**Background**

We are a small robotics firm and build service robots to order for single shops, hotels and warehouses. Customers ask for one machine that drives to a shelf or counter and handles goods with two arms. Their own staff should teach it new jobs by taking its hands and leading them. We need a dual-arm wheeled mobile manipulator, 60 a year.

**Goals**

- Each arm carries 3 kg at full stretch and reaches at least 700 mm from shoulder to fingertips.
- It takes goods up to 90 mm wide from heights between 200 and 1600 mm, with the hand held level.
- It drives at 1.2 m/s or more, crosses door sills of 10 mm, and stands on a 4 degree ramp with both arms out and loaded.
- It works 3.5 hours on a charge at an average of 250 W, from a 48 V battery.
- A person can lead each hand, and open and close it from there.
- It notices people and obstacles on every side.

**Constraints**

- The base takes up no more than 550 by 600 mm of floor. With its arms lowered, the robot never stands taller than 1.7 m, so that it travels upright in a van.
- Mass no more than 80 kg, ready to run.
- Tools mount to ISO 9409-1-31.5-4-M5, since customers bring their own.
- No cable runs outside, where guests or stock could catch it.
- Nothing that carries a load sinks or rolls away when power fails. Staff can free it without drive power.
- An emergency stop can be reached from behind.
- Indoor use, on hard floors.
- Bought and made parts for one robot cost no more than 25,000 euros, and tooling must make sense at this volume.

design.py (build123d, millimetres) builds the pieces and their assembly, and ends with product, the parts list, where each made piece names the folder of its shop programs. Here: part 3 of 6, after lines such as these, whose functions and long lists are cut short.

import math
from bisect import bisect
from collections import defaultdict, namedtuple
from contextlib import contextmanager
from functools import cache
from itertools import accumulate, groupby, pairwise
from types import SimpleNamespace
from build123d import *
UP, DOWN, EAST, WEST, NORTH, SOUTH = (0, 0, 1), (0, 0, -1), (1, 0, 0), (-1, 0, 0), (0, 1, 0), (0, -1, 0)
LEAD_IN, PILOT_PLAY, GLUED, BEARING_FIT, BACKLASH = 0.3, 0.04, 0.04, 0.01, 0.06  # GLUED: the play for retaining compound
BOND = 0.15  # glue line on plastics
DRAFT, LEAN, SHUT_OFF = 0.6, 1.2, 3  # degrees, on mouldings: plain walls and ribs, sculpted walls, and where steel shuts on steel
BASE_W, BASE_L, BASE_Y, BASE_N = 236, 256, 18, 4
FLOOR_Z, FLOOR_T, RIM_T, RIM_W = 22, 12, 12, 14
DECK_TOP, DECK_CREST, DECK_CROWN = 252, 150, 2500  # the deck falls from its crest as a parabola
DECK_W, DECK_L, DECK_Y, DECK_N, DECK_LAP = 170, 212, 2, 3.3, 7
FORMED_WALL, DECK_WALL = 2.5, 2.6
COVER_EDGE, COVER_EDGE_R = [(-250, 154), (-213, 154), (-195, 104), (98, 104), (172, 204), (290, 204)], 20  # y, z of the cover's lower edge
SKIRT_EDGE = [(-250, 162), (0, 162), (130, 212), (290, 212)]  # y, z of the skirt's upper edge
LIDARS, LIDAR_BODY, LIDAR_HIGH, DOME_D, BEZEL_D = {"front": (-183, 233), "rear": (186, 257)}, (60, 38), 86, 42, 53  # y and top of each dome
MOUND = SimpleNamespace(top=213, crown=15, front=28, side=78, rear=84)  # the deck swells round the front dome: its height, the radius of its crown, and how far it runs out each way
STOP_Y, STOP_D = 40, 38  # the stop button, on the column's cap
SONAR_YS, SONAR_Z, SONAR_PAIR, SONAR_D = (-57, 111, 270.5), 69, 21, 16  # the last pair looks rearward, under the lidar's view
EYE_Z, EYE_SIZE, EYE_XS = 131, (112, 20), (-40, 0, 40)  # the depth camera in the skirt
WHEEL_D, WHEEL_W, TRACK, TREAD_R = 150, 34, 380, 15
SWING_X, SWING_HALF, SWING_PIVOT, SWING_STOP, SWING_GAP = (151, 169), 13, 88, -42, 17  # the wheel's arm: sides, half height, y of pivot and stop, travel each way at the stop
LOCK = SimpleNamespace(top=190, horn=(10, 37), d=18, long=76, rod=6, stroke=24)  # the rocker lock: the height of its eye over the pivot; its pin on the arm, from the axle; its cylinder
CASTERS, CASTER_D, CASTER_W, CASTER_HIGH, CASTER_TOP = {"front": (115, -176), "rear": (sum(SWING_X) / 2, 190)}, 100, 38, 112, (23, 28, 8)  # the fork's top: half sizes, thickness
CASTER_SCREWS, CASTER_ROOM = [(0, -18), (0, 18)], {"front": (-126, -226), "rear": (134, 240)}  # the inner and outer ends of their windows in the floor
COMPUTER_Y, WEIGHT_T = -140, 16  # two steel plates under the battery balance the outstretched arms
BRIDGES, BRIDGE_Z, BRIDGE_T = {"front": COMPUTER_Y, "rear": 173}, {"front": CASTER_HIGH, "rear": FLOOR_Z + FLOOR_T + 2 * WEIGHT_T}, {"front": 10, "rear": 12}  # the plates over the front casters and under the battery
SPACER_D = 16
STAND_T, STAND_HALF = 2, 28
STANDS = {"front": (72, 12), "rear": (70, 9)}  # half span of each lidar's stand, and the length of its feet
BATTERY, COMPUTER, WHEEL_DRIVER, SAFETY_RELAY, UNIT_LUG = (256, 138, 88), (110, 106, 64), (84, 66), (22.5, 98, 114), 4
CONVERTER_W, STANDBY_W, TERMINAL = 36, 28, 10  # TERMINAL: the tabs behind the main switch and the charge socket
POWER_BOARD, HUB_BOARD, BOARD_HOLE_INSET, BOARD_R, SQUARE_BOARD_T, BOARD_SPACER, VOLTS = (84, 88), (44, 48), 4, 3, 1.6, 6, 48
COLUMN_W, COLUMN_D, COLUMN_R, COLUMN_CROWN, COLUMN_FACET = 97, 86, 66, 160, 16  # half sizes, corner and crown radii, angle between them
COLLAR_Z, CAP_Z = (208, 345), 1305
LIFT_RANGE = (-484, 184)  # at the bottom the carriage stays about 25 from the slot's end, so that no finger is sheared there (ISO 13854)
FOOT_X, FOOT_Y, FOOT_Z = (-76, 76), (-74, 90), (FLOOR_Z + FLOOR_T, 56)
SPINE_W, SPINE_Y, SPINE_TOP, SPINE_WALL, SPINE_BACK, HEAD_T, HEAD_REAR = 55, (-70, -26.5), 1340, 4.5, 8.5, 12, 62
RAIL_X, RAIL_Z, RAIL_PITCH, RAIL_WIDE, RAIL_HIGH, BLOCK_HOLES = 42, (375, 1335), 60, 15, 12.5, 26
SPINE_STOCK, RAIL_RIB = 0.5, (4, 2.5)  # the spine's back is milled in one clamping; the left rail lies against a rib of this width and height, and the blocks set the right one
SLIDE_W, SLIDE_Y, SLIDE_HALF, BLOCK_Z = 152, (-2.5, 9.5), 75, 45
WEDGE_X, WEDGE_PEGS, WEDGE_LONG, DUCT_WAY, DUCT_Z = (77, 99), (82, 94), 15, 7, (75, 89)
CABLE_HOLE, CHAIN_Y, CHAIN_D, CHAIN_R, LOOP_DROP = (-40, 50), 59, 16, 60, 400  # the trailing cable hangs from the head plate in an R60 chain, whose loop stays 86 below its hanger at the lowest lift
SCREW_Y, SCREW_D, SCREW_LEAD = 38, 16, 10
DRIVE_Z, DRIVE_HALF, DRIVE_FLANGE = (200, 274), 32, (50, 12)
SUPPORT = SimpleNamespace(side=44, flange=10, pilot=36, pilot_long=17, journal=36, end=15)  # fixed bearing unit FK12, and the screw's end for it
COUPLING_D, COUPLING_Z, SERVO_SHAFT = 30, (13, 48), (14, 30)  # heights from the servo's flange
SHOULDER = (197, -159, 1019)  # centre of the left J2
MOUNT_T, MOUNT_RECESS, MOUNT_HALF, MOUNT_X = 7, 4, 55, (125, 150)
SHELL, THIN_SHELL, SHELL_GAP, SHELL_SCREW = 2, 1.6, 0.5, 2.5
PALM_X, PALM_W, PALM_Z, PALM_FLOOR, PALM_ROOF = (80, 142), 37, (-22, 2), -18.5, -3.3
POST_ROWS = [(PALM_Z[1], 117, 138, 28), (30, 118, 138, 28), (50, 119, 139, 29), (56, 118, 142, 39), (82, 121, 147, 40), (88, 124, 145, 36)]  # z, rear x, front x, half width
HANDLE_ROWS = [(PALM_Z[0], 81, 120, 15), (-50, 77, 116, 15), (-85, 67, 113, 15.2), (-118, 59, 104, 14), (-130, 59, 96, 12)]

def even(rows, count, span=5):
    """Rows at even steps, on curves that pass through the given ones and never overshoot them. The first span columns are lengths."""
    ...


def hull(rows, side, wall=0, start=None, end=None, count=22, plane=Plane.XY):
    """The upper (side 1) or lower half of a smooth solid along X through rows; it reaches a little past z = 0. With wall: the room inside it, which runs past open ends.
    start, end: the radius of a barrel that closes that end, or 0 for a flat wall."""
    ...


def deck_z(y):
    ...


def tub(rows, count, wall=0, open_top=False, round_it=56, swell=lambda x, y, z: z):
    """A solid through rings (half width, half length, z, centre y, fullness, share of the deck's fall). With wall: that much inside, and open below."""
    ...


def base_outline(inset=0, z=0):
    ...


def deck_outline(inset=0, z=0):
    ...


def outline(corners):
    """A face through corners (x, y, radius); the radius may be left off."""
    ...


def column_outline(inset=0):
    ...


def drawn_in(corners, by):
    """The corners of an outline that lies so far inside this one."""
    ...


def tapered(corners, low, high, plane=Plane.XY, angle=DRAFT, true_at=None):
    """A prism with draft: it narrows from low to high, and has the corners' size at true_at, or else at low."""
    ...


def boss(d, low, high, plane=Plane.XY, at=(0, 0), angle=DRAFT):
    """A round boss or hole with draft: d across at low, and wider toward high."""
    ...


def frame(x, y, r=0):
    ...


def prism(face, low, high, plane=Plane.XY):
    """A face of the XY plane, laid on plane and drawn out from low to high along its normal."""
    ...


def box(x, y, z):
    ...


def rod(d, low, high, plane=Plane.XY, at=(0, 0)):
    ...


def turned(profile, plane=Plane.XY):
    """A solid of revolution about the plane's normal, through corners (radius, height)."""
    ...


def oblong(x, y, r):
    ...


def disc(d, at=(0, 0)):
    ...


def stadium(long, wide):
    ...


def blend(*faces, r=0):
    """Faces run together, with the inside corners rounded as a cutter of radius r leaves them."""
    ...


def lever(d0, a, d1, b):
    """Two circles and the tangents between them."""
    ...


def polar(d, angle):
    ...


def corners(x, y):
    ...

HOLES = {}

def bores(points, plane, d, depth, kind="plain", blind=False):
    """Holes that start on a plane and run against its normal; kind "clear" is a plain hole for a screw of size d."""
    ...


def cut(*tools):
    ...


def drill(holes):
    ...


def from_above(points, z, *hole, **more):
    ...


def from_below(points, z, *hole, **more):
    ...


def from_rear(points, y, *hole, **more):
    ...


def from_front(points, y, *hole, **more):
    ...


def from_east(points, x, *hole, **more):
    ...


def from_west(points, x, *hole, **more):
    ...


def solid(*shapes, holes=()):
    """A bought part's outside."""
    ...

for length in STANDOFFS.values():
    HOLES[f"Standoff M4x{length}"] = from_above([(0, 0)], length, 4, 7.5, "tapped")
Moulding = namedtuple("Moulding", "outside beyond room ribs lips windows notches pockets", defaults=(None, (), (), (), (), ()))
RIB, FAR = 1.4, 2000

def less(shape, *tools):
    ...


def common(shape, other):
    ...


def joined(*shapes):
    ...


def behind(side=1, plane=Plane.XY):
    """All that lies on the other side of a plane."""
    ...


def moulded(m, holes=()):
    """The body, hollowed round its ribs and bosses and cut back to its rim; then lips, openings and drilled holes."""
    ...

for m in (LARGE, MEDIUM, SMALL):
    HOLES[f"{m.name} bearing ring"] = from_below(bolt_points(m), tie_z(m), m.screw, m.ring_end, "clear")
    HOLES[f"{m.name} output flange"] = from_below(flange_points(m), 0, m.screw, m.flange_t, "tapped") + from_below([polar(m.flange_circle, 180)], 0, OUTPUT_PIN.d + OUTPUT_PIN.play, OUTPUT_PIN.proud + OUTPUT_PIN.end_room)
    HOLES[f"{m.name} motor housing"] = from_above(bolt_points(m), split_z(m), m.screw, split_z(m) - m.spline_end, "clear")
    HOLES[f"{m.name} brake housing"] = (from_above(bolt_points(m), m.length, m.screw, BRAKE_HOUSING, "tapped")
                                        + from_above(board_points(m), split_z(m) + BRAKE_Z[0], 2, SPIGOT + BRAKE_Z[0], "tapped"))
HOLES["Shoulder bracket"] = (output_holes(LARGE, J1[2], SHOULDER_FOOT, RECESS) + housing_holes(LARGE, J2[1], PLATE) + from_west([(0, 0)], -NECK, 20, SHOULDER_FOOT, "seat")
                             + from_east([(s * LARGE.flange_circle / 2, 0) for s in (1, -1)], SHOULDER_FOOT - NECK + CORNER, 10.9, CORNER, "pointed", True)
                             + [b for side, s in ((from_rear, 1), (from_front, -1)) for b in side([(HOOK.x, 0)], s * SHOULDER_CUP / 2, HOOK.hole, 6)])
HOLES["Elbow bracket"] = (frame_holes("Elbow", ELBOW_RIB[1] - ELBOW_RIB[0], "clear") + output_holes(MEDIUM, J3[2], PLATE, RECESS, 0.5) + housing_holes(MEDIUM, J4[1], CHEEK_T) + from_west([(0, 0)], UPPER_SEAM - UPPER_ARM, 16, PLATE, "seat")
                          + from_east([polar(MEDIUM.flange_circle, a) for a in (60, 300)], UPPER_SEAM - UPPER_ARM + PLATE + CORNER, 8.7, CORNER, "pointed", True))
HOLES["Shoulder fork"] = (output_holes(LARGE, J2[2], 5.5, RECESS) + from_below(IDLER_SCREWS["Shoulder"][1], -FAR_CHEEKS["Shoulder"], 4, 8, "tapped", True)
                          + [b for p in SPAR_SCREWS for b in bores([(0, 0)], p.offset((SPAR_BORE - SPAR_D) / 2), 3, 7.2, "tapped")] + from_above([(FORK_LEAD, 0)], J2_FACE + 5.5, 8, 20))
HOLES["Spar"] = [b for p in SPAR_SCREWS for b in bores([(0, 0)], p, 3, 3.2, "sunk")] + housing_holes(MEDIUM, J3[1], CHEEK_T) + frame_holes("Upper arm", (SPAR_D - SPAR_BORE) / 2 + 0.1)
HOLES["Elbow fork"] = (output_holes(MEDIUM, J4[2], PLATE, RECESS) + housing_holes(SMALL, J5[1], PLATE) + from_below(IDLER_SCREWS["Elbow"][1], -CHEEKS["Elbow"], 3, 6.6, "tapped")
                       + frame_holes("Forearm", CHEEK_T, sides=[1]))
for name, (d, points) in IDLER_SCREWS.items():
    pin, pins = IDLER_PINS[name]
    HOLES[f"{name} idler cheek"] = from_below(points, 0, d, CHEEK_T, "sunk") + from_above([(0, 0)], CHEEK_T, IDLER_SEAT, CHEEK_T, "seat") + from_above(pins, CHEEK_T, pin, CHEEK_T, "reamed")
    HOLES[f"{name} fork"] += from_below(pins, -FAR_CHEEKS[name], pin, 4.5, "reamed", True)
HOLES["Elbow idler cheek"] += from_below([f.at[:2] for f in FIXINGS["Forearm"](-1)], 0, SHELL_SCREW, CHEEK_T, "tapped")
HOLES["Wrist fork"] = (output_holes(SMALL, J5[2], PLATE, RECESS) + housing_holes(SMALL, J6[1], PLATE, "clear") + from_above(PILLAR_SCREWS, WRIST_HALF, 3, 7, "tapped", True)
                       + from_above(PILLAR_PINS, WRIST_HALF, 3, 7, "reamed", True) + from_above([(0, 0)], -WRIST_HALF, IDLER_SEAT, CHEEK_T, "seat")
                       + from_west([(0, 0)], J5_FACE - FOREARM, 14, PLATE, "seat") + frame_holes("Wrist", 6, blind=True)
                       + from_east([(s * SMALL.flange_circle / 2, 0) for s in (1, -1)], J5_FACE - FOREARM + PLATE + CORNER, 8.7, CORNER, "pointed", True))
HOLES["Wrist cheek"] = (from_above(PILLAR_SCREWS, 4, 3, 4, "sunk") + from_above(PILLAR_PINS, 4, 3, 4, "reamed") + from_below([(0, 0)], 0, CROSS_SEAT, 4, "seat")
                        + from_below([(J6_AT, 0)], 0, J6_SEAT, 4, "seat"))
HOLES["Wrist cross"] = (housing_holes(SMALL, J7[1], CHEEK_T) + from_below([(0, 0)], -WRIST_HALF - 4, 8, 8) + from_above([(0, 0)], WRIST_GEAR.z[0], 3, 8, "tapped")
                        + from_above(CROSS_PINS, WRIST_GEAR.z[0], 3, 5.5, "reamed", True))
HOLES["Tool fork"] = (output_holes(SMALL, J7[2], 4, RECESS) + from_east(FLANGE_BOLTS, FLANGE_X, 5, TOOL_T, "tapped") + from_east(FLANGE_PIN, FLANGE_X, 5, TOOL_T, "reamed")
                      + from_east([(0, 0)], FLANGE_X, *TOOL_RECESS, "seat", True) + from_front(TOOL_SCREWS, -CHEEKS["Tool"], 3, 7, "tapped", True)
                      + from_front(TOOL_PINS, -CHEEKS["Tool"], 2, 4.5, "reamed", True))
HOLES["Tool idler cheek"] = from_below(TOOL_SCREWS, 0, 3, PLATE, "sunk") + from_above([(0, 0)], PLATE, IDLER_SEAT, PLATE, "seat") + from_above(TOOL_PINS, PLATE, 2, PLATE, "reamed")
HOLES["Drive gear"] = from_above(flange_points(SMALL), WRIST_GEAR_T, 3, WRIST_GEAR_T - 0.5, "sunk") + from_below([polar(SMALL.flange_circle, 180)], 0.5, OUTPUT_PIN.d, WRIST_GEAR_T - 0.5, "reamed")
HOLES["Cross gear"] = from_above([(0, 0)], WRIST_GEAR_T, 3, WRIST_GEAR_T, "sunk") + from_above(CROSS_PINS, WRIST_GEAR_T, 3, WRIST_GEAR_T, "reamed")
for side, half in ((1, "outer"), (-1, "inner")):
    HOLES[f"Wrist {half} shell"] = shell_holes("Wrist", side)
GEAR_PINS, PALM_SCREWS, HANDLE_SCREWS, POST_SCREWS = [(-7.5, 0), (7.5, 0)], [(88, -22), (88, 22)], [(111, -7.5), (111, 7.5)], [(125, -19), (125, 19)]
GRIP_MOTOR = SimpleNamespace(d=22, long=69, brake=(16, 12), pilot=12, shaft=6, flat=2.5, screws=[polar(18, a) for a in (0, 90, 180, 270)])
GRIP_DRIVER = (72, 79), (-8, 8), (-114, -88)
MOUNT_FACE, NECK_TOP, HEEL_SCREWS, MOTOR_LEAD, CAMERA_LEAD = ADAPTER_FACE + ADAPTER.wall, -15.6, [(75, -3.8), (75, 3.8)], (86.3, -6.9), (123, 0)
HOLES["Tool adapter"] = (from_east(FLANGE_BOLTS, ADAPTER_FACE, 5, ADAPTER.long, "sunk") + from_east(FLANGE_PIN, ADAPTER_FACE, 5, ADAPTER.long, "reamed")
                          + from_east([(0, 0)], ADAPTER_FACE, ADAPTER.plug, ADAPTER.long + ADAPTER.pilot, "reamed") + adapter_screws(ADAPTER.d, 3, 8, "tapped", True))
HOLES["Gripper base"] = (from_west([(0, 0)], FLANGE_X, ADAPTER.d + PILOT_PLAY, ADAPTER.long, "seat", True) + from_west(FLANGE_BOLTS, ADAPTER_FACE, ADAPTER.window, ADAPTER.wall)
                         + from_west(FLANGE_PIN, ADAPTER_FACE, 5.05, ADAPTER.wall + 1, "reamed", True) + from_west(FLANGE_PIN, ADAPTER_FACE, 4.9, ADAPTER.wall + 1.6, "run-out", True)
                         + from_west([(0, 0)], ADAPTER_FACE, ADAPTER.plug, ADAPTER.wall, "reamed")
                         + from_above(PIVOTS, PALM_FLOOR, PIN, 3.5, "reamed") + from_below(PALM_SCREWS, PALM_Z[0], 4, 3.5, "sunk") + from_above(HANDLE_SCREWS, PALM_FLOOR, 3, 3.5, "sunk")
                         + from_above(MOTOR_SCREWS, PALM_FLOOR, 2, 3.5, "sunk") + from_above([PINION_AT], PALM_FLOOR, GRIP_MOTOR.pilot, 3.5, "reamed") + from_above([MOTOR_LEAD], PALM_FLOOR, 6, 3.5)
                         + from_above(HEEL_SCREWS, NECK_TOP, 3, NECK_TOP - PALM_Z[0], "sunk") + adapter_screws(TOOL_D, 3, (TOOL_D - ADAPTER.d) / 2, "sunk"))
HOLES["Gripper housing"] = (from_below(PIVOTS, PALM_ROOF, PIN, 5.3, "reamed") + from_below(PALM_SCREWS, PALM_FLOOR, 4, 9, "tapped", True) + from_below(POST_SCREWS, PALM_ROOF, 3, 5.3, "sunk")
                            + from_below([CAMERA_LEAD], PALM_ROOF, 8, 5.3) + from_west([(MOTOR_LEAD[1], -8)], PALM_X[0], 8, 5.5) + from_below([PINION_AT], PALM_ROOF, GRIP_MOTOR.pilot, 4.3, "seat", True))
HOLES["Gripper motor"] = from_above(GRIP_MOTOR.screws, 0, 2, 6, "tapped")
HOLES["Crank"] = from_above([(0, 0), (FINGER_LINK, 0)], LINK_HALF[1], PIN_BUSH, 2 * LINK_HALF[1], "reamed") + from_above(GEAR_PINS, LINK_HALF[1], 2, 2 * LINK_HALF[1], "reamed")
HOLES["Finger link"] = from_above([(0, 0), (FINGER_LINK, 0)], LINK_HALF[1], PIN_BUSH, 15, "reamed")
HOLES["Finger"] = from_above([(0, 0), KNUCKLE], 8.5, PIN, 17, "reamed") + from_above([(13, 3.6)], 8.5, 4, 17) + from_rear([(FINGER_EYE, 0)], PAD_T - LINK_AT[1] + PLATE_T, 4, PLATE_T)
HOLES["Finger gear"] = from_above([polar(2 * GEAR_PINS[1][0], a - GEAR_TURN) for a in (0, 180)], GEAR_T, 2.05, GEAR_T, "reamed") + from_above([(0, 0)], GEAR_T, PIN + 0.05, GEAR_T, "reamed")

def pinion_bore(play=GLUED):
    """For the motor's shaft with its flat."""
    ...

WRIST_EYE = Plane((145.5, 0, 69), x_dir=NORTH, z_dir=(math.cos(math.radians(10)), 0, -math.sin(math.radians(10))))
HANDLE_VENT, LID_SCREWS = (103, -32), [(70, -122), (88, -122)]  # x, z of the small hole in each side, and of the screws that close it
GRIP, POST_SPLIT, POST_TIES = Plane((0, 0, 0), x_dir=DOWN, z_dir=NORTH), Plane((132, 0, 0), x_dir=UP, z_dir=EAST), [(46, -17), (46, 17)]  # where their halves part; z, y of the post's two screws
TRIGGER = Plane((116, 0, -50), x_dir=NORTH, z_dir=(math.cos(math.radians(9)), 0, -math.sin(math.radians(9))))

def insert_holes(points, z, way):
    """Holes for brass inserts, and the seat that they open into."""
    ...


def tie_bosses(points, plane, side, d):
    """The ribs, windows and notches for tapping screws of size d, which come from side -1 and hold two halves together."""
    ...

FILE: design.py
def post_walls(side):
    """The rear half (-1) is screwed to the palm and carries the camera; the front half has its window."""
    x = POST_SPLIT.origin.X
    rows = lambda lift: [(z - (k == 0) + lift * (k in (2, 3)), -w, w, x0 - x, x1 - x, 5) for k, (z, x0, x1, w) in enumerate(POST_ROWS)]  # the hollow flares higher up than the head does
    body = lambda wall=0: hull(rows(0.7 * wall), side, wall, start=0, end=0, count=26, plane=POST_SPLIT)
    room = less(body(THIN_SHELL), tapered(frame((-20, PALM_Z[1] + SHELL), (-50, 50)), 30 * side, -3 * side, POST_SPLIT, true_at=0))
    ribs, windows, notches = tie_bosses(POST_TIES, POST_SPLIT, side, 2.9)
    seat, way = insert_holes(POST_SCREWS * (side < 0), PALM_Z[1], 1)
    if side > 0:
        windows = [tapered(frame((-34.1, 34.1), (-10.1, 10.1), 5), 6, -8, WRIST_EYE, 11, -8)]
    else:
        ribs += [tapered(frame((0, PALM_Z[1] + 8.5), (y - 3.5, y + 3.5), 1), -30, u + 3.5 - x, POST_SPLIT, true_at=u - x) for u, y in POST_SCREWS]
        ribs += [less(tapered(frame((62, 81), (y - RIB / 2, y + RIB / 2)), -30, 2, POST_SPLIT, true_at=0), behind(-1, WRIST_EYE.offset(-16.05))) for y in (-26, -9, 9, 26)]
        notches = [tapered(frame((20, 36), (20, 40)), 1, -3, POST_SPLIT, SHUT_OFF)]  # the vent
        seat = joined(seat, rod(6, PALM_Z[1], PALM_Z[1] + SHELL + 0.2, at=CAMERA_LEAD))
    return Moulding(body(), behind(side, POST_SPLIT), room, ribs, (), windows, notches, [(seat, way)])


def make_camera_post(side):
    return moulded(post_walls(side))


def handle_walls(side):
    """Each half hangs on the palm by two inserts, one of them in the heel. The driver is bonded to a rib."""
    top, (x, y), heel = -PALM_Z[0], HANDLE_SCREWS[1], HEEL_SCREWS[1]
    rows = [(-z - (z == PALM_Z[0]), -x1, -x0, -w, w, 2.8) for z, x0, x1, w in HANDLE_ROWS]
    body = lambda wall=0: hull(rows, side, wall, end=0, count=16, plane=GRIP)
    spur = tapered([(top - 2, 3.8 - heel[0]), (top + 8.6, 3.8 - heel[0], 3), (top + 10, -heel[0] - 9.5), (top - 2, -heel[0] - 9.5)], -side, 2 * heel[1] * side, GRIP)
    ribs, windows, notches = tie_bosses([(-v, -u) for u, v in LID_SCREWS], GRIP, side, 2.9)
    ribs += [tapered(frame((top - 6, top + 8.5), (-x - 12, 3.5 - x)), 20 * side, (y - 3.5) * side, GRIP, true_at=y * side),
             tapered(frame((8 - GRIP_DRIVER[2][1], -1 - GRIP_DRIVER[2][0]), (-GRIP_DRIVER[0][0], RIB - GRIP_DRIVER[0][0])), 20 * side, -2 * side, GRIP, true_at=10 * side)]
    notches += [prism(outline([(-4.1, -14.1, 3), (0, -14.4), (4.1, -14.1, 3), (4.1, 14.1, 3), (0, 14.4), (-4.1, 14.1, 3)]), -6, 6, TRIGGER)]
    windows += [boss(3, 5 * side, 20 * side, GRIP, (-HANDLE_VENT[1], -HANDLE_VENT[0]))]
    return Moulding(joined(body(), spur), behind(side, GRIP), body(THIN_SHELL), ribs, (), windows, notches, [insert_holes([(x, y * side), (heel[0], heel[1] * side)], PALM_Z[0], -1)])


def make_handle(side):
    return moulded(handle_walls(side))


def make_gripper_motor():
    m = GRIP_MOTOR
    with BuildPart() as part:
        add([rod(m.d, -m.long, 0), rod(m.brake[0], -m.long - m.brake[1], -m.long), rod(m.pilot - PILOT_PLAY, 0, 0.9)])
        cut(rod(m.shaft + 0.1, -6, 2))
        drill(HOLES["Gripper motor"])
    return part.part


def make_gripper_motor_shaft():
    return solid(rod(GRIP_MOTOR.shaft, -5.9, 1), prism(pinion_bore(0), 1, 12))


def make_gripper_driver():
    return solid(box(*GRIP_DRIVER))

def make_wrist_camera():
    with BuildPart() as part:
        add(prism(oblong((-34, 34), (-10, 10), 5), -16, 0))
        cut(*(rod(7, -0.8, 0, at=(x, 0)) for x in (-24, 0, 24)))
    return part.part


def make_trigger():
    return solid(prism(oblong((-4, 4), (-14, 14), 3.99), -4, 4))


# ======== Base

FLOOR_TOP, BRIDGE_TOP, AXLE_Z, ARM_X = FLOOR_Z + FLOOR_T, {end: BRIDGE_Z[end] + t for end, t in BRIDGE_T.items()}, WHEEL_D / 2, sum(SWING_X) / 2
COVER_RINGS = [(239, 259, 96, BASE_Y, BASE_N, 0), (236.5, 256, 165, BASE_Y, BASE_N, 0.5), (233.5, 252, 213, BASE_Y, BASE_N, 0.92), (229.5, 248, 226, BASE_Y, BASE_N, 1),
               (218, 241, 234, BASE_Y - 2, 3.85, 1), (DECK_W + 10, DECK_L + 9, DECK_TOP, DECK_Y, DECK_N, 1), (DECK_W - 25, DECK_L - 25, DECK_TOP, DECK_Y, DECK_N, 1),
               (112, 125, DECK_TOP, DECK_Y, 3, 0.15), (100, 110, DECK_TOP, DECK_Y, 3, 0)]  # the flat middle is trimmed away
SKIRT_RINGS = [(BASE_W, BASE_L, FLOOR_Z + RIM_T, BASE_Y, BASE_N, 0), (233.6, 253.6, 99, BASE_Y, BASE_N, 0), (233, 249, 113, 22, BASE_N, 0), (231, 246.3, 165, 22, BASE_N, 0),
               (228, 242.5, 220, 21, BASE_N, 0)]
DECK_RIM, DECK_DIP = DECK_TOP - FORMED_WALL - 2 * BOND, DECK_TOP - 13
DECK_RINGS = [(DECK_W + 30, DECK_L + 30, 165, DECK_Y, DECK_N, 0), (DECK_W + 25, DECK_L + 25, DECK_RIM - 8, DECK_Y, DECK_N, 0.95), (DECK_W + 14, DECK_L + 14, DECK_RIM, DECK_Y, DECK_N, 1),
              (DECK_W - 5, DECK_L - 5, DECK_RIM, DECK_Y, DECK_N, 1), (DECK_W - 26, DECK_L - 26, DECK_DIP, DECK_Y, DECK_N, 1), (116, 128, DECK_DIP, DECK_Y, 3, 1),
              (COLUMN_W, COLUMN_D, DECK_TOP - 3, 0, 2.5, 0.85), (40, 36, DECK_TOP - 8, 0, 2, 0)]
PILLARS, PILLAR_D, COVER_PILLAR = {"front": (129, -38), "rear": (112, 84)}, 18, (14, 12)
SKIRT_LEAN = (SKIRT_RINGS[0][0] - SKIRT_RINGS[1][0]) / (SKIRT_RINGS[1][2] - SKIRT_RINGS[0][2])
TRAY_REAR = BATTERY[1] / 2 + 2
COVER_SCREWS = [(s * 66, BRIDGE_Z["rear"] + BRIDGE_T["rear"] / 2) for s in (1, -1)]  # x, z; through the cover's pillars into the rear bridge, reached by two holes in the skirt
LUG_YS, LUG_REACH, SONAR_XS = (BASE_Y - 130, BASE_Y + 130), 24, (-SONAR_PAIR / 2, SONAR_PAIR / 2)
REAR_FITTINGS, FITTING_AT, FITTING_D = {"Charge socket": (-1, 3, 20), "Main switch": (1, 5, 22)}, (240, 182), 22  # side, height and depth; y and z in the rear corners, with free room behind
FOOT_SCREWS = [(s * 67, y) for s in (1, -1) for y in (-62, -15, 33, 81)]
FOOT_PINS = [(-67, 9), (67, 57)]
POST_X, POST_HALF = (124, SWING_X[0] - 0.2), 14
CONVERTER_AT, CONVERTER_HOLES = (-100, 10), [(0, -42), (0, 42)]
RELAY_AT, RELAY_HOLES = (92, 4), [(0, -55), (0, 55)]
STANDBY_AT = (126, 22)
DRIVER_AT, POWER_AT = (-137, 0), (137, 0)  # on the front bridge


def board_holes(size):
    return corners(size[0] / 2 - BOARD_HOLE_INSET, size[1] / 2 - BOARD_HOLE_INSET)


def shifted(points, by):
    return [(x + by[0], y + by[1]) for x, y in points]


def both(points):
    return [(s * x, y) for s in (1, -1) for x, y in points]


def skirt_wall(y, z, s=1):
    """The plane that touches the skirt's side from without; its X runs level, its Y up."""
    less = SKIRT_LEAN * (z - SKIRT_RINGS[0][2])
    w, v = BASE_W - less, (y - BASE_Y) / (BASE_L - less)
    u = (1 - abs(v) ** BASE_N) ** (1 / BASE_N)
    out = Vector(s * u ** (BASE_N - 1) / w, math.copysign(abs(v) ** (BASE_N - 1), v) / (BASE_L - less), 0).normalized()
    return Plane((s * u * w, y, z), x_dir=Vector(UP).cross(out), z_dir=out + Vector(0, 0, SKIRT_LEAN))


def fitting_place(s):
    """The plane that touches the skirt's rear corner, high up where its rings draw in."""
    def wall(y, z):
        low, high = next(pair for pair in pairwise(even(SKIRT_RINGS, 24, 3)) if pair[1][2] >= z)
        w, l, _, centre, *_ = (a + (b - a) * (z - low[2]) / (high[2] - low[2]) for a, b in zip(low, high))
        return Vector(s * w * (1 - ((y - centre) / l) ** BASE_N) ** (1 / BASE_N), y, z)
    y, z = FITTING_AT
    along, rise = wall(y + 1, z) - wall(y - 1, z), wall(y, z + 1) - wall(y, z - 1)
    return Plane(wall(y, z), x_dir=along * s, z_dir=along.cross(rise) * s)


def lug_place(y, s):
    wall = skirt_wall(y, FLOOR_TOP, s)
    return Plane(wall.origin, x_dir=wall.x_dir, z_dir=UP)


def lidar_foot(end):
    return LIDARS[end][1] - LIDAR_HIGH


def stand_place(end):
    """The front stand spans the computer from side to side, the rear one the battery from front to rear."""
    return Plane((0, LIDARS[end][0] if end == "front" else BRIDGES[end], BRIDGE_TOP[end]), x_dir=EAST if end == "front" else NORTH, z_dir=UP)


def stand_screws(end):
    half, foot = STANDS[end]
    return corners(half + 2 * STAND_T + foot / 2, STAND_HALF - 8)


LUG_SCREWS = [tuple(lug_place(y, s).from_local_coords((0, LUG_REACH, 0)))[:2] for s in (1, -1) for y in LUG_YS]
POST_SCREWS_XY = [(sum(POST_X) / 2, SWING_PIVOT + dy) for dy in (-7.5, 7.5)]
BRIDGE_SCREWS = {"front": both([(81, -183), (153, -180), (117, -108)]), "rear": shifted(corners(100, 36), (0, BRIDGES["rear"] + 10))}
TAIL_SEAT, ARM_T = CASTER_HIGH - AXLE_Z, SWING_X[1] - SWING_X[0]
LOCK_LINE = Vector(SWING_PIVOT, LOCK.top - AXLE_Z) - Vector(LOCK.horn)
UNIT_SCREWS = {"front": both([(62, 6), (62, 34)]), "rear": both([(70, -76), (42, 76)])}  # from above, through the lugs of the computer and the battery
WHEEL_BOLTS = [polar(34, a) for a in (45, 135, 225, 315)]
EYE, EYE_DEEP = Plane((0, SKIRT_RINGS[2][3] - SKIRT_RINGS[2][1] + 1.1, EYE_Z), x_dir=EAST, z_dir=(0, -1, 0.05)), 12
REAR_WALL = Plane((0, BASE_Y + BASE_L + 0.15 - SKIRT_LEAN * (SONAR_Z - SKIRT_RINGS[0][2]), SONAR_Z), x_dir=WEST, z_dir=(0, 1, SKIRT_LEAN))

HOLES["Floor plate"] = (from_above(FOOT_SCREWS, FLOOR_TOP, 8, FLOOR_T, "tapped") + from_above(FOOT_PINS, FLOOR_TOP, 6, FLOOR_T, "reamed") + from_above(both(PILLARS.values()), FLOOR_TOP, 5, FLOOR_T, "reamed")
                        + from_below(sum(BRIDGE_SCREWS.values(), []) + both(POST_SCREWS_XY + [(ARM_X, SWING_STOP)]), FLOOR_Z, 6, FLOOR_T, "sunk") + from_above(LUG_SCREWS, FLOOR_TOP, 4, FLOOR_T, "clear")
                        + from_above(shifted(RELAY_HOLES, RELAY_AT) + shifted(CONVERTER_HOLES, CONVERTER_AT) + shifted(CONVERTER_HOLES, STANDBY_AT) + shifted(UNIT_SCREWS["front"], (0, COMPUTER_Y)),
                                     FLOOR_TOP, 4, FLOOR_T, "tapped"))
for end, y in BRIDGES.items():
    feet = [tuple(stand_place(end).from_local_coords(p))[:2] for p in stand_screws(end)]
    lidar = tuple(stand_place(end).to_local_coords(Vector(0, LIDARS[end][0])))
    HOLES[f"{end.title()} bridge"] = from_above(shifted(feet, (0, -y)), BRIDGE_T[end], 4, BRIDGE_T[end], "tapped")
    HOLES[f"{end.title()} lidar stand"] = from_above(shifted(corners(22, 18), lidar), lidar_foot(end) - BRIDGE_TOP[end], 3, STAND_T, "clear") + from_above(stand_screws(end), STAND_T, 4, STAND_T, "clear")
HOLES["Front bridge"] += (from_above(shifted(board_holes(POWER_BOARD), POWER_AT) + shifted(board_holes(WHEEL_DRIVER), DRIVER_AT), BRIDGE_T["front"], 3, BRIDGE_T["front"], "tapped")
                          + from_above(shifted(both(shifted(CASTER_SCREWS, CASTERS["front"])) + BRIDGE_SCREWS["front"], (0, -BRIDGES["front"])), BRIDGE_T["front"], 6, BRIDGE_T["front"], "sunk"))
HOLES["Rear bridge"] += (from_above(UNIT_SCREWS["rear"], BRIDGE_T["rear"], 4, BRIDGE_T["rear"], "tapped") + from_above(shifted(BRIDGE_SCREWS["rear"], (0, -BRIDGES["rear"])), BRIDGE_T["rear"], 6, BRIDGE_T["rear"], "tapped")
                         + from_rear(shifted(COVER_SCREWS, (0, -BRIDGE_Z["rear"])), TRAY_REAR, 4, 10, "tapped", True))
HOLES["Counterweight"] = from_above(shifted(BRIDGE_SCREWS["rear"], (0, -BRIDGES["rear"])), WEIGHT_T, 6, WEIGHT_T, "clear")
HOLES["Bridge spacer"] = from_below([(0, 0)], 0, 6, 18, "tapped", True) + from_above([(0, 0)], CASTER_HIGH - FLOOR_TOP, 6, 18, "tapped", True)
HOLES["Caster fork"] = from_above(CASTER_SCREWS, CASTER_HIGH, 6, CASTER_TOP[2], "tapped")
HOLES["Safety relay"] = from_above(RELAY_HOLES, 3, 4, 3, "clear")
HOLES["Computer"], HOLES["Battery"] = (from_above(UNIT_SCREWS[end], UNIT_LUG, 4, UNIT_LUG, "clear") for end in BRIDGES)
HOLES["Lidar"] = from_below(corners(22, 18), 0, 3, 6, "tapped")
HOLES["Hub motor stator"] = from_below(WHEEL_BOLTS, 0, 5, 10, "tapped")
HOLES["Wheel arm"] = (from_above(WHEEL_BOLTS, ARM_T, 5, ARM_T, "clear") + from_above([(0, 0)], ARM_T, 12, ARM_T) + from_above([(SWING_PIVOT, 0)], ARM_T, 14, ARM_T, "reamed")
                      + from_above([LOCK.horn], ARM_T, 6, ARM_T, "reamed") + from_rear([(CASTERS["rear"][1] + y, ARM_T / 2) for _, y in CASTER_SCREWS], TAIL_SEAT + ARM_T, 6, ARM_T, "clear"))
HOLES["Pivot post"] = (from_east([(0, z - FLOOR_TOP) for z in (AXLE_Z, LOCK.top)], POST_HALF - 0.6, 10, POST_X[1] - POST_X[0], "tapped")
                       + from_below([(0, -7.5), (0, 7.5)], 0, 6, 16, "tapped", True))
HOLES["Front pillar"] = HOLES["Rear pillar"] = from_below([(0, 0)], 0, 5, 9, "sunk", True)
HOLES["Rocker stop"] = from_below([(0, 0)], 0, 6, 9.5, "tapped", True)
HOLES["Skirt"] = ([b for s in (1, -1) for y in SONAR_YS for b in bores([(x, 0) for x in SONAR_XS], skirt_wall(y, SONAR_Z, s).offset(1), SONAR_D + 0.2, 6)]
                  + bores([(x, 0) for x in EYE_XS], EYE.offset(1), 16.2, 6) + [b for s in (1, -1) for b in bores([(0, 0)], fitting_place(s).offset(1), FITTING_D + 0.2, 6)]
                  + from_rear(COVER_SCREWS, REAR_WALL.origin.Y + 1, 9, 7))


def caster_windows(beyond=0):
    """beyond: how much further out they run, so that they open the floor plate's edge."""
    half = CASTER_TOP[0] + 2
    return [oblong((x - half, x + half), sorted((inner, outer + math.copysign(beyond, outer))), 12) for end, (inner, outer) in CASTER_ROOM.items() for x, _ in both([CASTERS[end]])]


def floor_windows():
    """For the wheels; to lighten the front, where they let air in to the computer and the boards; and under the column, whose foot bridges it."""
    sides = lambda x, y, r: [oblong(sorted((s * x[0], s * x[1])), y, r) for s in (1, -1)]
    return (caster_windows(30) + sides(((TRACK - WHEEL_W - 6) / 2, 240), (-74, 74), 6)
            + [oblong((-50, 50), y, 10) for y in ((-208, COMPUTER_Y + 42), (FOOT_Y[0] + 12, FOOT_Y[1] - 12))] + sides((152, 190), (-160, -88), 10))


def make_floor_plate():
    with BuildPart() as part:
        add(prism(base_outline(RIM_W), FLOOR_Z, FLOOR_TOP))
        cut(*(prism(w, FLOOR_Z, FLOOR_TOP) for w in floor_windows()))
        drill(HOLES["Floor plate"])
    return part.part


def make_bumper():
    with BuildPart() as part:
        add(prism(base_outline(1), FLOOR_Z, FLOOR_Z + RIM_T))
        cut(prism(base_outline(RIM_W - 0.2), FLOOR_Z, FLOOR_Z + RIM_T))
        cut(*(prism(w, FLOOR_Z, FLOOR_Z + RIM_T) for w in caster_windows()))
    return part.part


def make_bridge(end):
    """The front one carries two casters and the boards, and is open over the computer; the rear one carries the battery."""
    side, front, bay = BATTERY[0] / 2 + 1, -BATTERY[1] / 2, STANDS["front"][0] - 1
    half = {"front": [(110, -70, 30), (160, -59, 30), (180, -43, 10), (180, 46, 6), (bay, 46, 6), (bay, -56, 5)],
            "rear": [(86, front - 14, 6), (100, front, 10), (side, front, 3), (side, TRAY_REAR, 10), (54, TRAY_REAR, 3), (52, TRAY_REAR + 13, 4)]}[end]
    with BuildPart() as part:
        add(prism(outline(half + [(-x, y, r) for x, y, r in half[::-1]]), 0, BRIDGE_T[end]))
        drill(HOLES[f"{end.title()} bridge"])
    return part.part


def make_counterweight():
    side = BATTERY[0] / 2 + 1
    with BuildPart() as part:
        add(prism(oblong((-side, side), (12 - BATTERY[1] / 2, TRAY_REAR), 10), 0, WEIGHT_T))
        drill(HOLES["Counterweight"])
    return part.part


def make_bridge_spacer():
    with BuildPart() as part:
        add(rod(SPACER_D, 0, CASTER_HIGH - FLOOR_TOP))
        drill(HOLES["Bridge spacer"])
    return part.part


def make_lidar_stand(end):
    """A hat, whose feet are screwed from above."""
    t, (x, foot), top = STAND_T, STANDS[end], lidar_foot(end) - BRIDGE_TOP[end]
    half = [(x, top - t, t), (x, 0, 2 * t), (x + 2 * t + foot, 0, 0), (x + 2 * t + foot, t, 0), (x + t, t, t), (x + t, top, 2 * t)]
    with BuildPart() as part:
        add(prism(outline(half + [(-x, z, r) for x, z, r in half[::-1]]), -STAND_HALF, STAND_HALF, Plane.XZ))
        drill(HOLES[f"{end.title()} lidar stand"])
    return part.part


def make_wheel_arm():
    """Its X runs rearward over the pivot and up over the caster, its Z along the axle. The forked front end rides on the stop, and a forked horn takes the lock's rod."""
    nose, knee, seat, tail = SWING_STOP - 12, SWING_PIVOT + 18, CASTERS["rear"][1] - CASTER_TOP[1] - 14, CASTERS["rear"][1] + CASTER_TOP[1]
    bar = outline([(nose, -SWING_HALF), (knee, -SWING_HALF, 30), (seat, TAIL_SEAT, 20), (tail, TAIL_SEAT), (tail, TAIL_SEAT + ARM_T, 5), (seat - 14, TAIL_SEAT + ARM_T, 30),
                   (knee - 14, SWING_HALF, 20), (nose, SWING_HALF)])
    with BuildPart() as part:
        add(prism(blend(disc(48), bar, lever(40, (4, 0), 16, LOCK.horn), r=8), 0, ARM_T))
        cut(prism(oblong((nose - 18, SWING_STOP + 9), (4, 14), 5), -20, 20, Plane.XZ), box((-24, 30), (LOCK.horn[1] - 9, 60), (4, 14)))
        drill(HOLES["Wheel arm"])
    return part.part


def make_lock_cylinder():
    """Hangs from its eye at the origin, with its valve's coil on the side. The valve is shut without current."""
    along, end = Plane((0, 0, 0), x_dir=NORTH, z_dir=WEST), LOCK.long
    with BuildPart() as part:
        add([rod(22, -LOCK.d / 2, LOCK.d / 2), rod(LOCK.d - 1, 0, end, along), rod(14, 0, 30, Plane.ZX, (0, -24))])
        cut(rod(12.05, -LOCK.d, LOCK.d), rod(LOCK.rod + 0.1, end - 10, end, along), rod(13.1, end - 9 - LOCK.stroke, end - 5, along))
    return part.part


def make_lock_rod():
    along, eye, piston = Plane((0, 0, 0), x_dir=NORTH, z_dir=WEST), (-LOCK_LINE.length, 0), LOCK.long - 9 - LOCK.stroke / 2
    return solid(rod(13, piston, piston + 4, along), rod(LOCK.rod, piston, LOCK_LINE.length - 4, along), rod(13, -4.8, 4.8, at=eye) - rod(6.05, -5, 5, at=eye))


def make_pivot_post():
    """Carries the arm's pivot, and above it the lock's."""
    half = (POST_X[1] - POST_X[0]) / 2
    with BuildPart() as part:
        add(box((-half, half), (-POST_HALF, POST_HALF), (0, LOCK.top - FLOOR_TOP + 12)))
        drill(HOLES["Pivot post"])
    return part.part


def rocker_stop_profile():
    low, high = (AXLE_Z - FLOOR_TOP + s * (SWING_HALF + SWING_GAP) for s in (-1, 1))
    return [(9, 0), (9, low), (4.5, low), (4.5, high), (9, high), (9, high + 6)]


def make_rocker_stop():
    """Its two shoulders end the wheel's travel."""
    profile = rocker_stop_profile()
    with BuildPart() as part:
        add(turned([(0, 0), *profile, (0, profile[-1][1])]))
        drill(HOLES["Rocker stop"])
    return part.part


def make_pivot_screw():
    """Shoulder screw, 12 with an M10 thread."""
    shoulder = SWING_X[0] - SWING_X[1] - 0.4
    return solid(turned([(0, shoulder - 16), (5, shoulder - 16), (5, shoulder), (6, shoulder), (6, 0), (9, 0), (9, 9), (0, 9)]) - prism(outline([polar(7, 60 * k) for k in range(6)]), 4, 9))


def make_hub_stator():
    return solid(turned([(0, 0), (23, 0), (23, 12), (55, 12), (55, WHEEL_W), (0, WHEEL_W)]), holes=HOLES["Hub motor stator"])


def make_hub_wheel():
    r, z0 = WHEEL_D / 2, TRACK / 2 - WHEEL_W / 2 - SWING_X[1]
    return solid(turned([(23.1, z0), (r, z0, TREAD_R), (r, z0 + WHEEL_W, TREAD_R), (0, z0 + WHEEL_W), (0, WHEEL_W + 0.1), (55.1, WHEEL_W + 0.1), (55.1, 11.9), (23.1, 11.9)]))


def make_caster_fork():
    (x, y, t), z, r = CASTER_TOP, CASTER_HIGH, CASTER_D / 2
    legs = [prism(outline([(-y, z - t), (-9, r - 10, 8), (9, r - 10, 8), (y, z - t)]), *xs, Plane.YZ) for xs in ((-x, 3 - x), (x - 3, x))]
    return solid(box((-x, x), (-y, y), (z - t, z)), *legs, rod(10, -x, x, Plane.YZ, (0, r)), holes=HOLES["Caster fork"])


def make_caster_wheel():
    """Two staggered rows of eight rollers, which let it run sideways; drawn as one with the hub"""
    r, half = CASTER_D / 2, CASTER_W / 2
    with BuildPart() as part:
        add(turned([(5.05, -half), (r, -half, 8), (r, -0.5, 8), (r - 18, -0.5), (r - 18, 0.5), (r, 0.5, 8), (r, half, 8), (5.05, half)]))
        cut(*(Rot(Z=22.5 * k + 11.25) * box((r - 12, r + 1), (-3, 3), sorted((0, (-1) ** k * (half + 1)))) for k in range(16)))
    return part.part


def unit_lugs(end):
    along, across = lambda u: sorted((0.8 * u, u + math.copysign(7, u))), lambda v: (v - 7, v + 7)
    return [prism(oblong(*((along(x), across(y)) if end == "front" else (across(x), along(y))), 3), 0, UNIT_LUG) for x, y in UNIT_SCREWS[end]]


def make_battery():
    case = prism(oblong((-BATTERY[0] / 2, BATTERY[0] / 2), (-BATTERY[1] / 2, BATTERY[1] / 2), 12), 0, BATTERY[2])
    return solid(case, *unit_lugs("rear"), holes=HOLES["Battery"])


def make_computer():
    x, y, z = COMPUTER
    with BuildPart() as part:
        add([box((-x / 2, x / 2), (-y / 2, y / 2), (0, z)), *unit_lugs("front")])
        cut(*(box((k - 2, k + 2), (-y / 2, y / 2), (z - 18, z)) for k in range(-48, 49, 8)))
        drill(HOLES["Computer"])
    return part.part


def make_wheel_driver():
    x, y = WHEEL_DRIVER[0] / 2, WHEEL_DRIVER[1] / 2
    return solid(box((-x, x), (-y, y), (0, 3)), box((8 - x, x - 8), (-y, y), (3, 32)), holes=from_above(board_holes(WHEEL_DRIVER), 3, 3, 3, "clear"))


def make_safety_relay():
    x, y, z = SAFETY_RELAY
    return solid(box((-x / 2, x / 2), (-y / 2 - 12, y / 2 + 12), (0, 3)), box((-x / 2, x / 2), (-y / 2, y / 2), (3, 3 + z)), holes=HOLES["Safety relay"])


def make_supply_unit(wide):
    """The converter, or the standby supply."""
    x = -wide / 2, wide / 2
    return solid(box(x, (-48, 48), (0, 3)), box(x, (-36, 36), (3, 30)), holes=from_above(CONVERTER_HOLES, 3, 4, 3, "clear"))


def make_board(size):
    with BuildPart() as part:
        with BuildSketch():
            RectangleRounded(*size, BOARD_R)
            with Locations(*board_holes(size)):
                Circle(1.6, mode=Mode.SUBTRACT)
        extrude(amount=SQUARE_BOARD_T)
    return part.part


def make_lidar():
    half, high = LIDAR_BODY[0] / 2, LIDAR_BODY[1]
    return solid(prism(oblong((-half, half), (-half, half), 8), 0, high), rod(DOME_D, high, LIDAR_HIGH - DOME_D / 2), holes=HOLES["Lidar"])


def make_lidar_dome():
    return solid(Solid.make_sphere(DOME_D / 2, angle1=0))


def make_lidar_bezel():
    """The ring round the rear dome, which lies low in the deck; z = 0 is the dome's foot."""
    with BuildPart() as part:
        add(turned([(DOME_D / 2 + 0.1, -26), (BEZEL_D / 2, -26), (BEZEL_D / 2, -7, 8), (DOME_D / 2 + 1.5, 0), (DOME_D / 2 + 0.1, 0)]))
    return part.part


def make_cover_pillar(side):
    """Bonded under the cover's rear, which it carries on the floor plate; one of the cover's screws passes through it."""
    x, y = COVER_SCREWS[0][0], BRIDGES["rear"] + TRAY_REAR
    plan = oblong((x - COVER_PILLAR[0] / 2, x + COVER_PILLAR[0] / 2), (y, y + COVER_PILLAR[1]), 2)
    with BuildPart() as part:
        add(prism(plan, FLOOR_TOP, DECK_TOP) & cover_body(FORMED_WALL + BOND))
        add(prism(plan, FLOOR_TOP, 200))
        drill(from_rear(COVER_SCREWS[:1], y + COVER_PILLAR[1], 4, COVER_PILLAR[1], "clear"))
    return handed(part.part, side)

def make_stop_button():
    r = STOP_D / 2
    return solid(turned([(0, -34), (11, -34), (11, 0), (r + 4, 0), (r + 4, 2), (r, 3), (r, 8), (r - 1, 9), (r, 10), (r, 16), (r - 3.5, 17), (r - 3.5, 19), (r - 2, 20), (r - 2, 29, 3), (0, 30)]))


def make_sonar():
    with BuildPart() as part:
        add(prism(stadium(SONAR_PAIR + 27, 27), 0.1, 1.6))
        add([rod(SONAR_D, -14, 2.4, at=(x, 0)) for x in SONAR_XS])
        cut(*(rod(SONAR_D - 4, 0.4, 3, at=(x, 0)) for x in SONAR_XS))
    return part.part


def make_base_camera():
    with BuildPart() as part:
        add([prism(stadium(*EYE_SIZE), 0, 3.5), *(rod(16, -EYE_DEEP, 0, at=(x, 0)) for x in EYE_XS)])
        cut(prism(stadium(EYE_SIZE[0] - 5, EYE_SIZE[1] - 5), 1, 4), *(rod(8, 0, 1, at=(x, 0)) for x in EYE_XS))
    return part.part


def make_panel_fitting(d, proud, deep):
    """A round button or socket in a panel at z = 0."""
    return solid(turned([(0, -deep), (d / 2, -deep), (d / 2, 0.1), (d / 2 + 1.5, 0.1), (d / 2 + 1, proud), (d / 2 - 2, proud), (d / 2 - 2.5, proud - 0.8), (0, proud - 0.8)]))


def make_rear_fitting(name):
    """With its two tabs."""
    _, proud, deep = REAR_FITTINGS[name]
    return solid(make_panel_fitting(FITTING_D, proud, deep), *(box((x - 0.4, x + 0.4), (-3.15, 3.15), (-deep - TERMINAL, -deep)) for x in (-2, 2)))


@cache
def cover_body(wall=0):
    return tub(COVER_RINGS, 44, wall)


@cache
def skirt_body(wall=0):
    return tub(SKIRT_RINGS, 24, wall, True)


def mound_z(x, y, z):
    """The deck's height, where it rises smoothly from z to the front dome."""
    v = y - LIDARS["front"][0]
    r, reach = math.hypot(x, v), math.hypot(x / MOUND.side, v / (MOUND.rear if v > 0 else MOUND.front))
    t = min((r - MOUND.crown) / (r / reach - MOUND.crown), 1) if r > MOUND.crown else 0
    return z + (MOUND.top - z) * (1 - t) ** 3 * (1 + 3 * t)


@cache
def deck_body(wall=0):
    return tub(DECK_RINGS, 56, wall, round_it=112, swell=mound_z)


def edge_side(edge, toward, r):
    """All that lies above (toward 300) or below an edge given in side view."""
    return prism(outline([edge[0], *((*p, r) for p in edge[1:-1]), edge[-1], (edge[-1][0], toward), (edge[0][0], toward)]), -260, 260, Plane.YZ)


def make_base_cover():
    with BuildPart() as part:
        add(cover_body() & edge_side(COVER_EDGE, 300, COVER_EDGE_R))
        cut(cover_body(FORMED_WALL))
        cut(prism(deck_outline(), 170, 300))
    return part.part


def make_skirt():
    with BuildPart() as part:
        add(skirt_body() & edge_side(SKIRT_EDGE, 0, COVER_EDGE_R))
        cut(skirt_body(FORMED_WALL))
        drill(HOLES["Skirt"])
    return part.part


def deck_windows():
    return [column_outline(-1.5), *(disc(d + 1.2, (0, y)) for d, (y, _) in zip((DOME_D, BEZEL_D), LIDARS.values()))]


def make_deck():
    with BuildPart() as part:
        add(deck_body() & prism(deck_outline(-DECK_LAP), 170, 300))
        cut(deck_body(DECK_WALL))
        cut(*(prism(w, 150, 300) for w in deck_windows()))
    return part.part


def pillar_top(end):
    """The height of its slanted end, and how steeply that rises rearward."""
    y = PILLARS[end][1]
    rise = 2 * (DECK_CREST - y) / DECK_CROWN
    return deck_z(y) + DECK_DIP - DECK_TOP - DECK_WALL * math.hypot(1, rise) - BOND - FLOOR_TOP, rise


def make_pillar(end):
    """Bonded under the deck; it stands on a dowel in the floor plate."""
    top, rise = pillar_top(end)
    with BuildPart() as part:
        add(rod(PILLAR_D, 0, top + 10).split(Plane((0, 0, top), z_dir=(0, -rise, 1)), Keep.BOTTOM))
        drill(HOLES[f"{end.title()} pillar"])
    return part.part


def skirt_lug_walls():
    """Bonded inside the skirt, whose outside is y = 0. It is hollow from below, round a boss for its screw."""
    lean, y, end = SKIRT_LEAN, FORMED_WALL + BOND + 0.2, LUG_REACH + 8
    side = [(end, -3), (y - 3 * lean, -3), (y + 30 * lean, 30), (y + 8, 30), (end - 0.3, 17)]
    body = lambda wall=0: common(prism(outline([(u, v if v > 0 else -3 - wall) for u, v, _ in drawn_in(side, wall)]), -11, 11, Plane.YZ), tapered(frame((wall - 10, 10 - wall), (-50, 50)), -6, 31))
    sole = prism(outline([(-FAR, 1), (RIM_W, 1), (RIM_W + 1, 0), (FAR, 0), (FAR, -FAR), (-FAR, -FAR)]), -FAR, FAR, Plane.YZ)  # clear of the bumper
    return Moulding(body(), sole, body(SHELL), [boss(8, -6, 31, at=(0, LUG_REACH))], notches=[boss(3, 17, -1, at=(0, LUG_REACH))])


def make_skirt_lug():
    return moulded(skirt_lug_walls())


# ======== Column

DRIVE_TOP, HEAD_TOP, SLIDE_T, NUT_HALF = DRIVE_Z[1], SPINE_TOP + HEAD_T, SLIDE_Y[1] - SLIDE_Y[0], (28, 20)
SLIDE_MIDDLE = sum(SLIDE_Y) / 2
PORTS, HEAD_SEAT = both([(22, -35.5), (44, -60)]), 26.02  # ball bearing 6000 floats in it
RAIL_SCREWS = [(0, z) for z in range(RAIL_Z[0] + RAIL_PITCH // 2, RAIL_Z[1], RAIL_PITCH)]
STOP_WIDE, STOP_HALF, STOP_SCREWS, SWITCH_SCREWS = 24, 20, [(0, -11), (0, 11)], [(-11, 0), (0, 0)]
STOP_ZS = (SHOULDER[2] + LIFT_RANGE[0] - SLIDE_HALF - STOP_HALF, SHOULDER[2] + LIFT_RANGE[1] + SLIDE_HALF + STOP_HALF)
SWITCH_ZS = (STOP_ZS[0] + STOP_HALF + 9, STOP_ZS[1] - STOP_HALF - 9)  # each trips 9 before its stop; the carriage brakes in 6
SWITCH_GAP = 1  # from a switch's face to the slide, whose aluminium shortens its range
COLLAR_SCREWS, CAP_SCREWS, COVER_SCREW_ZS = both([(15, 218)]), both([(20, SPINE_TOP + HEAD_T / 2)]), (COLLAR_Z[1] + 7, CAP_Z - 7)
COVER_LUG_X, COVER_LUG_ZS = 12, (375, 810, 1245)
DRIVE_SCREWS, DRIVE_PINS, DRIVE_BACK = shifted(corners(RAIL_X + 0.5, 28), (0, sum(DRIVE_Z) / 2)), both([(RAIL_X + 0.5, sum(DRIVE_Z) / 2)]), SPINE_Y[1] + DRIVE_FLANGE[1]
SCREW_SHOULDER = DRIVE_TOP + SUPPORT.flange + 0.5
SCREW_NECK = SCREW_SHOULDER - SUPPORT.journal
SET_SCREW_ZS = (COUPLING_Z[0] + 6, COUPLING_Z[1] - 6)
HANGER_SCREWS, HANGER_EYE, HANGER_WEB = [(32, 0), (50, 0)], (CHAIN_R, CHAIN_Y, -72), (CHAIN_Y - 7, CHAIN_Y - 2)
ANCHOR_SCREWS, ANCHOR_EYE, EYE_LONG = [(y, SPINE_TOP + HEAD_T / 2) for y in (24, 38)], (-CHAIN_R, CHAIN_Y, SPINE_TOP - 104), 14
EYE_MOUTH, EYE_TURN = 12, 35  # each eye opens toward the rear cover, so many degrees outward
SUPPORT_BOLTS, SERVO_BOLTS, NUT_BOLTS = ([polar(d, a) for a in (45, 135, 225, 315)] for d in (44, 70, 38))
BLOCK_AT, BLOCK_BOLTS, NUT_SCREWS = corners(RAIL_X, BLOCK_Z), corners(BLOCK_HOLES / 2, BLOCK_HOLES / 2), corners(21.5, 11)
MOUNT_SCREWS, MOUNT_PINS = ([(135, z) for z in zs] for zs in ((-39, -13, 13, 39), (-26, 26)))
HUB_AT, SHELL_SCREW_AT, CHEEK_SCREW_AT, CHEEK_WELL_Z = (52, 0), (112, SLIDE_MIDDLE), (143, SLIDE_MIDDLE), 2
HUB, HUB_SCREWS = Plane((HUB_AT[0], SLIDE_Y[1], HUB_AT[1]), x_dir=WEST, z_dir=NORTH), shifted(board_holes(HUB_BOARD), HUB_AT)

HOLES["Column foot"] = (from_above(FOOT_SCREWS, FOOT_Z[1], 8, 22, "clear") + from_above(FOOT_PINS, FOOT_Z[1], 6, 22, "reamed")
                        + from_below(PORTS, FOOT_Z[0], 15, 9, "seat", True) + from_above(PORTS, FOOT_Z[1], 8, 13, "clear"))
HOLES["Spine"] = (from_below(PORTS, FOOT_Z[1], 8, 20, "tapped") + from_above(PORTS, SPINE_TOP, 8, 20, "tapped") + from_front(COLLAR_SCREWS, SPINE_Y[0], 4, SPINE_WALL, "tapped")
                  + from_rear([(COVER_LUG_X, z) for z in COVER_LUG_ZS], SPINE_Y[1], 4, SPINE_Y[1] - SPINE_Y[0], "clear")
                  + [b for d, points in ((4, both(shifted(RAIL_SCREWS, (RAIL_X, 0)))), (5, [p for z in STOP_ZS for p in shifted(STOP_SCREWS, (0, z))]), (3, [p for z in SWITCH_ZS for p in shifted(SWITCH_SCREWS, (0, z))]))
                     for b in from_rear(points, SPINE_Y[1], d, SPINE_BACK, "tapped")]
                  + from_rear(DRIVE_SCREWS, SPINE_Y[1], 6, SPINE_BACK, "tapped") + from_rear(DRIVE_PINS, SPINE_Y[1], 6, SPINE_BACK, "reamed"))
HOLES["Drive housing"] = (from_rear(DRIVE_SCREWS, DRIVE_BACK, 6, DRIVE_FLANGE[1], "clear") + from_rear(DRIVE_PINS, DRIVE_BACK, 6, DRIVE_FLANGE[1], "reamed")
                          + from_above(shifted(SUPPORT_BOLTS, (0, SCREW_Y)), DRIVE_TOP, 4, 10, "tapped", True) + from_above([(0, SCREW_Y)], DRIVE_TOP, SUPPORT.pilot, 20, "seat")
                          + from_below(shifted(SERVO_BOLTS, (0, SCREW_Y)), DRIVE_Z[0], 5, 10.5, "tapped", True) + from_below([(0, SCREW_Y)], DRIVE_Z[0], 50, 4, "seat", True))
HOLES["Lift coupling"] = from_east([(0, z) for z in SET_SCREW_ZS], COUPLING_D / 2, 4, COUPLING_D / 2 - 4, "tapped")
HOLES["Head plate"] = (from_above(PORTS, HEAD_TOP, 8, HEAD_T, "clear") + from_above([(0, SCREW_Y)], HEAD_TOP, HEAD_SEAT, 9, "seat", True)
                       + from_rear(CAP_SCREWS, HEAD_REAR, 4, 9, "tapped", True) + from_west(ANCHOR_SCREWS, -SPINE_W, 3, 7, "tapped", True) + from_above([CABLE_HOLE], HEAD_TOP, 16, HEAD_T, "tapped"))
HOLES["Slide"] = (from_rear([p for at in BLOCK_AT for p in shifted(BLOCK_BOLTS, at)], SLIDE_Y[1], 4, SLIDE_T, "clear") + from_rear(NUT_SCREWS, SLIDE_Y[1], 5, SLIDE_T, "tapped")
                  + from_rear(both(MOUNT_SCREWS), SLIDE_Y[1], 6, SLIDE_T, "clear") + from_rear(both(MOUNT_PINS), SLIDE_Y[1], 5, SLIDE_T, "reamed") + from_rear(HUB_SCREWS, SLIDE_Y[1], 3, SLIDE_T, "tapped")
                  + from_below(both([SHELL_SCREW_AT, CHEEK_SCREW_AT]), -MOUNT_HALF, 4, 8.5, "tapped", True)
                  + [b for side, s in ((from_east, 1), (from_west, -1)) for b in side([(SLIDE_MIDDLE, CHEEK_WELL_Z)], s * SLIDE_W, 4, 8.5, "tapped", True)]
                  + [b for side, s in ((from_above, 1), (from_below, -1)) for b in side(both([(x, SLIDE_MIDDLE) for x in WEDGE_PEGS]), s * MOUNT_HALF, 4, 6, "pointed", True)])
HOLES["Nut block"] = (from_above([(0, SCREW_Y)], NUT_HALF[1], 28 + PILOT_PLAY, 2 * NUT_HALF[1], "seat") + from_below(shifted(NUT_BOLTS, (0, SCREW_Y)), -NUT_HALF[1], 5, 12, "tapped", True)
                      + from_rear(NUT_SCREWS, SCREW_Y + 20, 5, SCREW_Y + 20 - SLIDE_Y[1], "clear") + from_east(HANGER_SCREWS, NUT_HALF[0], 3, 7, "tapped", True))
HOLES["Guide block"] = from_rear(BLOCK_BOLTS, SLIDE_Y[0], 4, 6, "tapped")
HOLES["Rail"] = from_rear(RAIL_SCREWS, SPINE_Y[1] + 7.5, 4, 7.5, "clear") + from_rear(RAIL_SCREWS, SPINE_Y[1] + RAIL_HIGH, 7.5, RAIL_HIGH - 7.5)
HOLES["Screw support"], HOLES["Lift servo"] = from_above(SUPPORT_BOLTS, SUPPORT.flange, 4, SUPPORT.flange, "clear"), from_below(SERVO_BOLTS, -7, 5, 7, "clear")
HOLES["Ball nut"] = from_below(NUT_BOLTS, -10, 5, 10, "clear")
HOLES["End stop"] = from_rear(STOP_SCREWS, SLIDE_Y[1], 5, SLIDE_Y[1] - SPINE_Y[1], "clear")
HOLES["Limit switch"] = from_rear(SWITCH_SCREWS, SPINE_Y[1] + 7, 3, 7, "clear")


def make_column_foot():
    with BuildPart() as part:
        add(prism(oblong(FOOT_X, FOOT_Y, 6), *FOOT_Z))
        drill(HOLES["Column foot"])
    return part.part


def rail_rib():
    return RAIL_X - RAIL_WIDE / 2 - RAIL_RIB[0], RAIL_X - RAIL_WIDE / 2

def spine_section():
    """The extrusion's outside, and its openings: the hollow and four screw ports."""
    front, rear, wall = SPINE_Y[0] + SPINE_WALL, SPINE_Y[1] - SPINE_BACK, SPINE_W - SPINE_WALL
    half = [(15, rear, 1.5), (15, -42.5, 4), (29, -42.5, 4), (29, rear, 1.5), (wall, rear, 1.5), (wall, -53, 1.5), (37, -53, 4), (37, front, 1.5)]
    raw, (x0, x1), crest = SPINE_Y[1] + SPINE_STOCK, rail_rib(), SPINE_Y[1] + RAIL_RIB[1]
    return (outline([(-SPINE_W, SPINE_Y[0], 9), (SPINE_W, SPINE_Y[0], 9), (SPINE_W, raw, 2), (x1 + SPINE_STOCK, raw), (x1 + SPINE_STOCK, crest), (x0, crest), (x0, raw), (-SPINE_W, raw, 2)]),
            [outline(half + [(-x, y, r) for x, y, r in half[::-1]]), *(disc(6.8, p) for p in PORTS)])


def make_spine():
    outside, openings = spine_section()
    with BuildPart() as part:
        add(prism(outside, FOOT_Z[1], SPINE_TOP))
        cut(*(prism(o, FOOT_Z[1], SPINE_TOP) for o in openings))
        cut(box((-SPINE_W, SPINE_W), (SPINE_Y[1], 0), (0, SPINE_TOP)) - box(rail_rib(), (SPINE_Y[1], 0), (RAIL_Z[0], SPINE_TOP)))  # the milled back
        drill(HOLES["Spine"])
    return part.part


def make_drive_housing():
    """Screwed and dowelled to the spine; the screw's fixed bearing on top, the servo below, and a window to the coupling."""
    half = [(DRIVE_FLANGE[0], SPINE_Y[1], 0), (DRIVE_FLANGE[0], DRIVE_BACK, 0), (DRIVE_HALF, DRIVE_BACK, 0), (DRIVE_HALF, SCREW_Y + DRIVE_HALF, 0)]
    with BuildPart() as part:
        add(prism(outline(half + [(-x, y, r) for x, y, r in half[::-1]]), *DRIVE_Z))
        cut(prism(oblong((DRIVE_BACK + 12, SCREW_Y + 27.5), (DRIVE_Z[0] + 14, DRIVE_TOP - 20), 8.5), -DRIVE_HALF, DRIVE_HALF, Plane.YZ))
        cut(rod(SUPPORT.pilot + 1, DRIVE_Z[0], DRIVE_Z[0] + 14, at=(0, SCREW_Y)))
        drill(HOLES["Drive housing"])
    return part.part


def make_head_plate():
    with BuildPart() as part:
        add(prism(oblong((-SPINE_W, SPINE_W), (SPINE_Y[0], HEAD_REAR), 9), SPINE_TOP, HEAD_TOP))
        cut(rod(22, SPINE_TOP, HEAD_TOP, at=(0, SCREW_Y)))
        drill(HOLES["Head plate"])
    return part.part
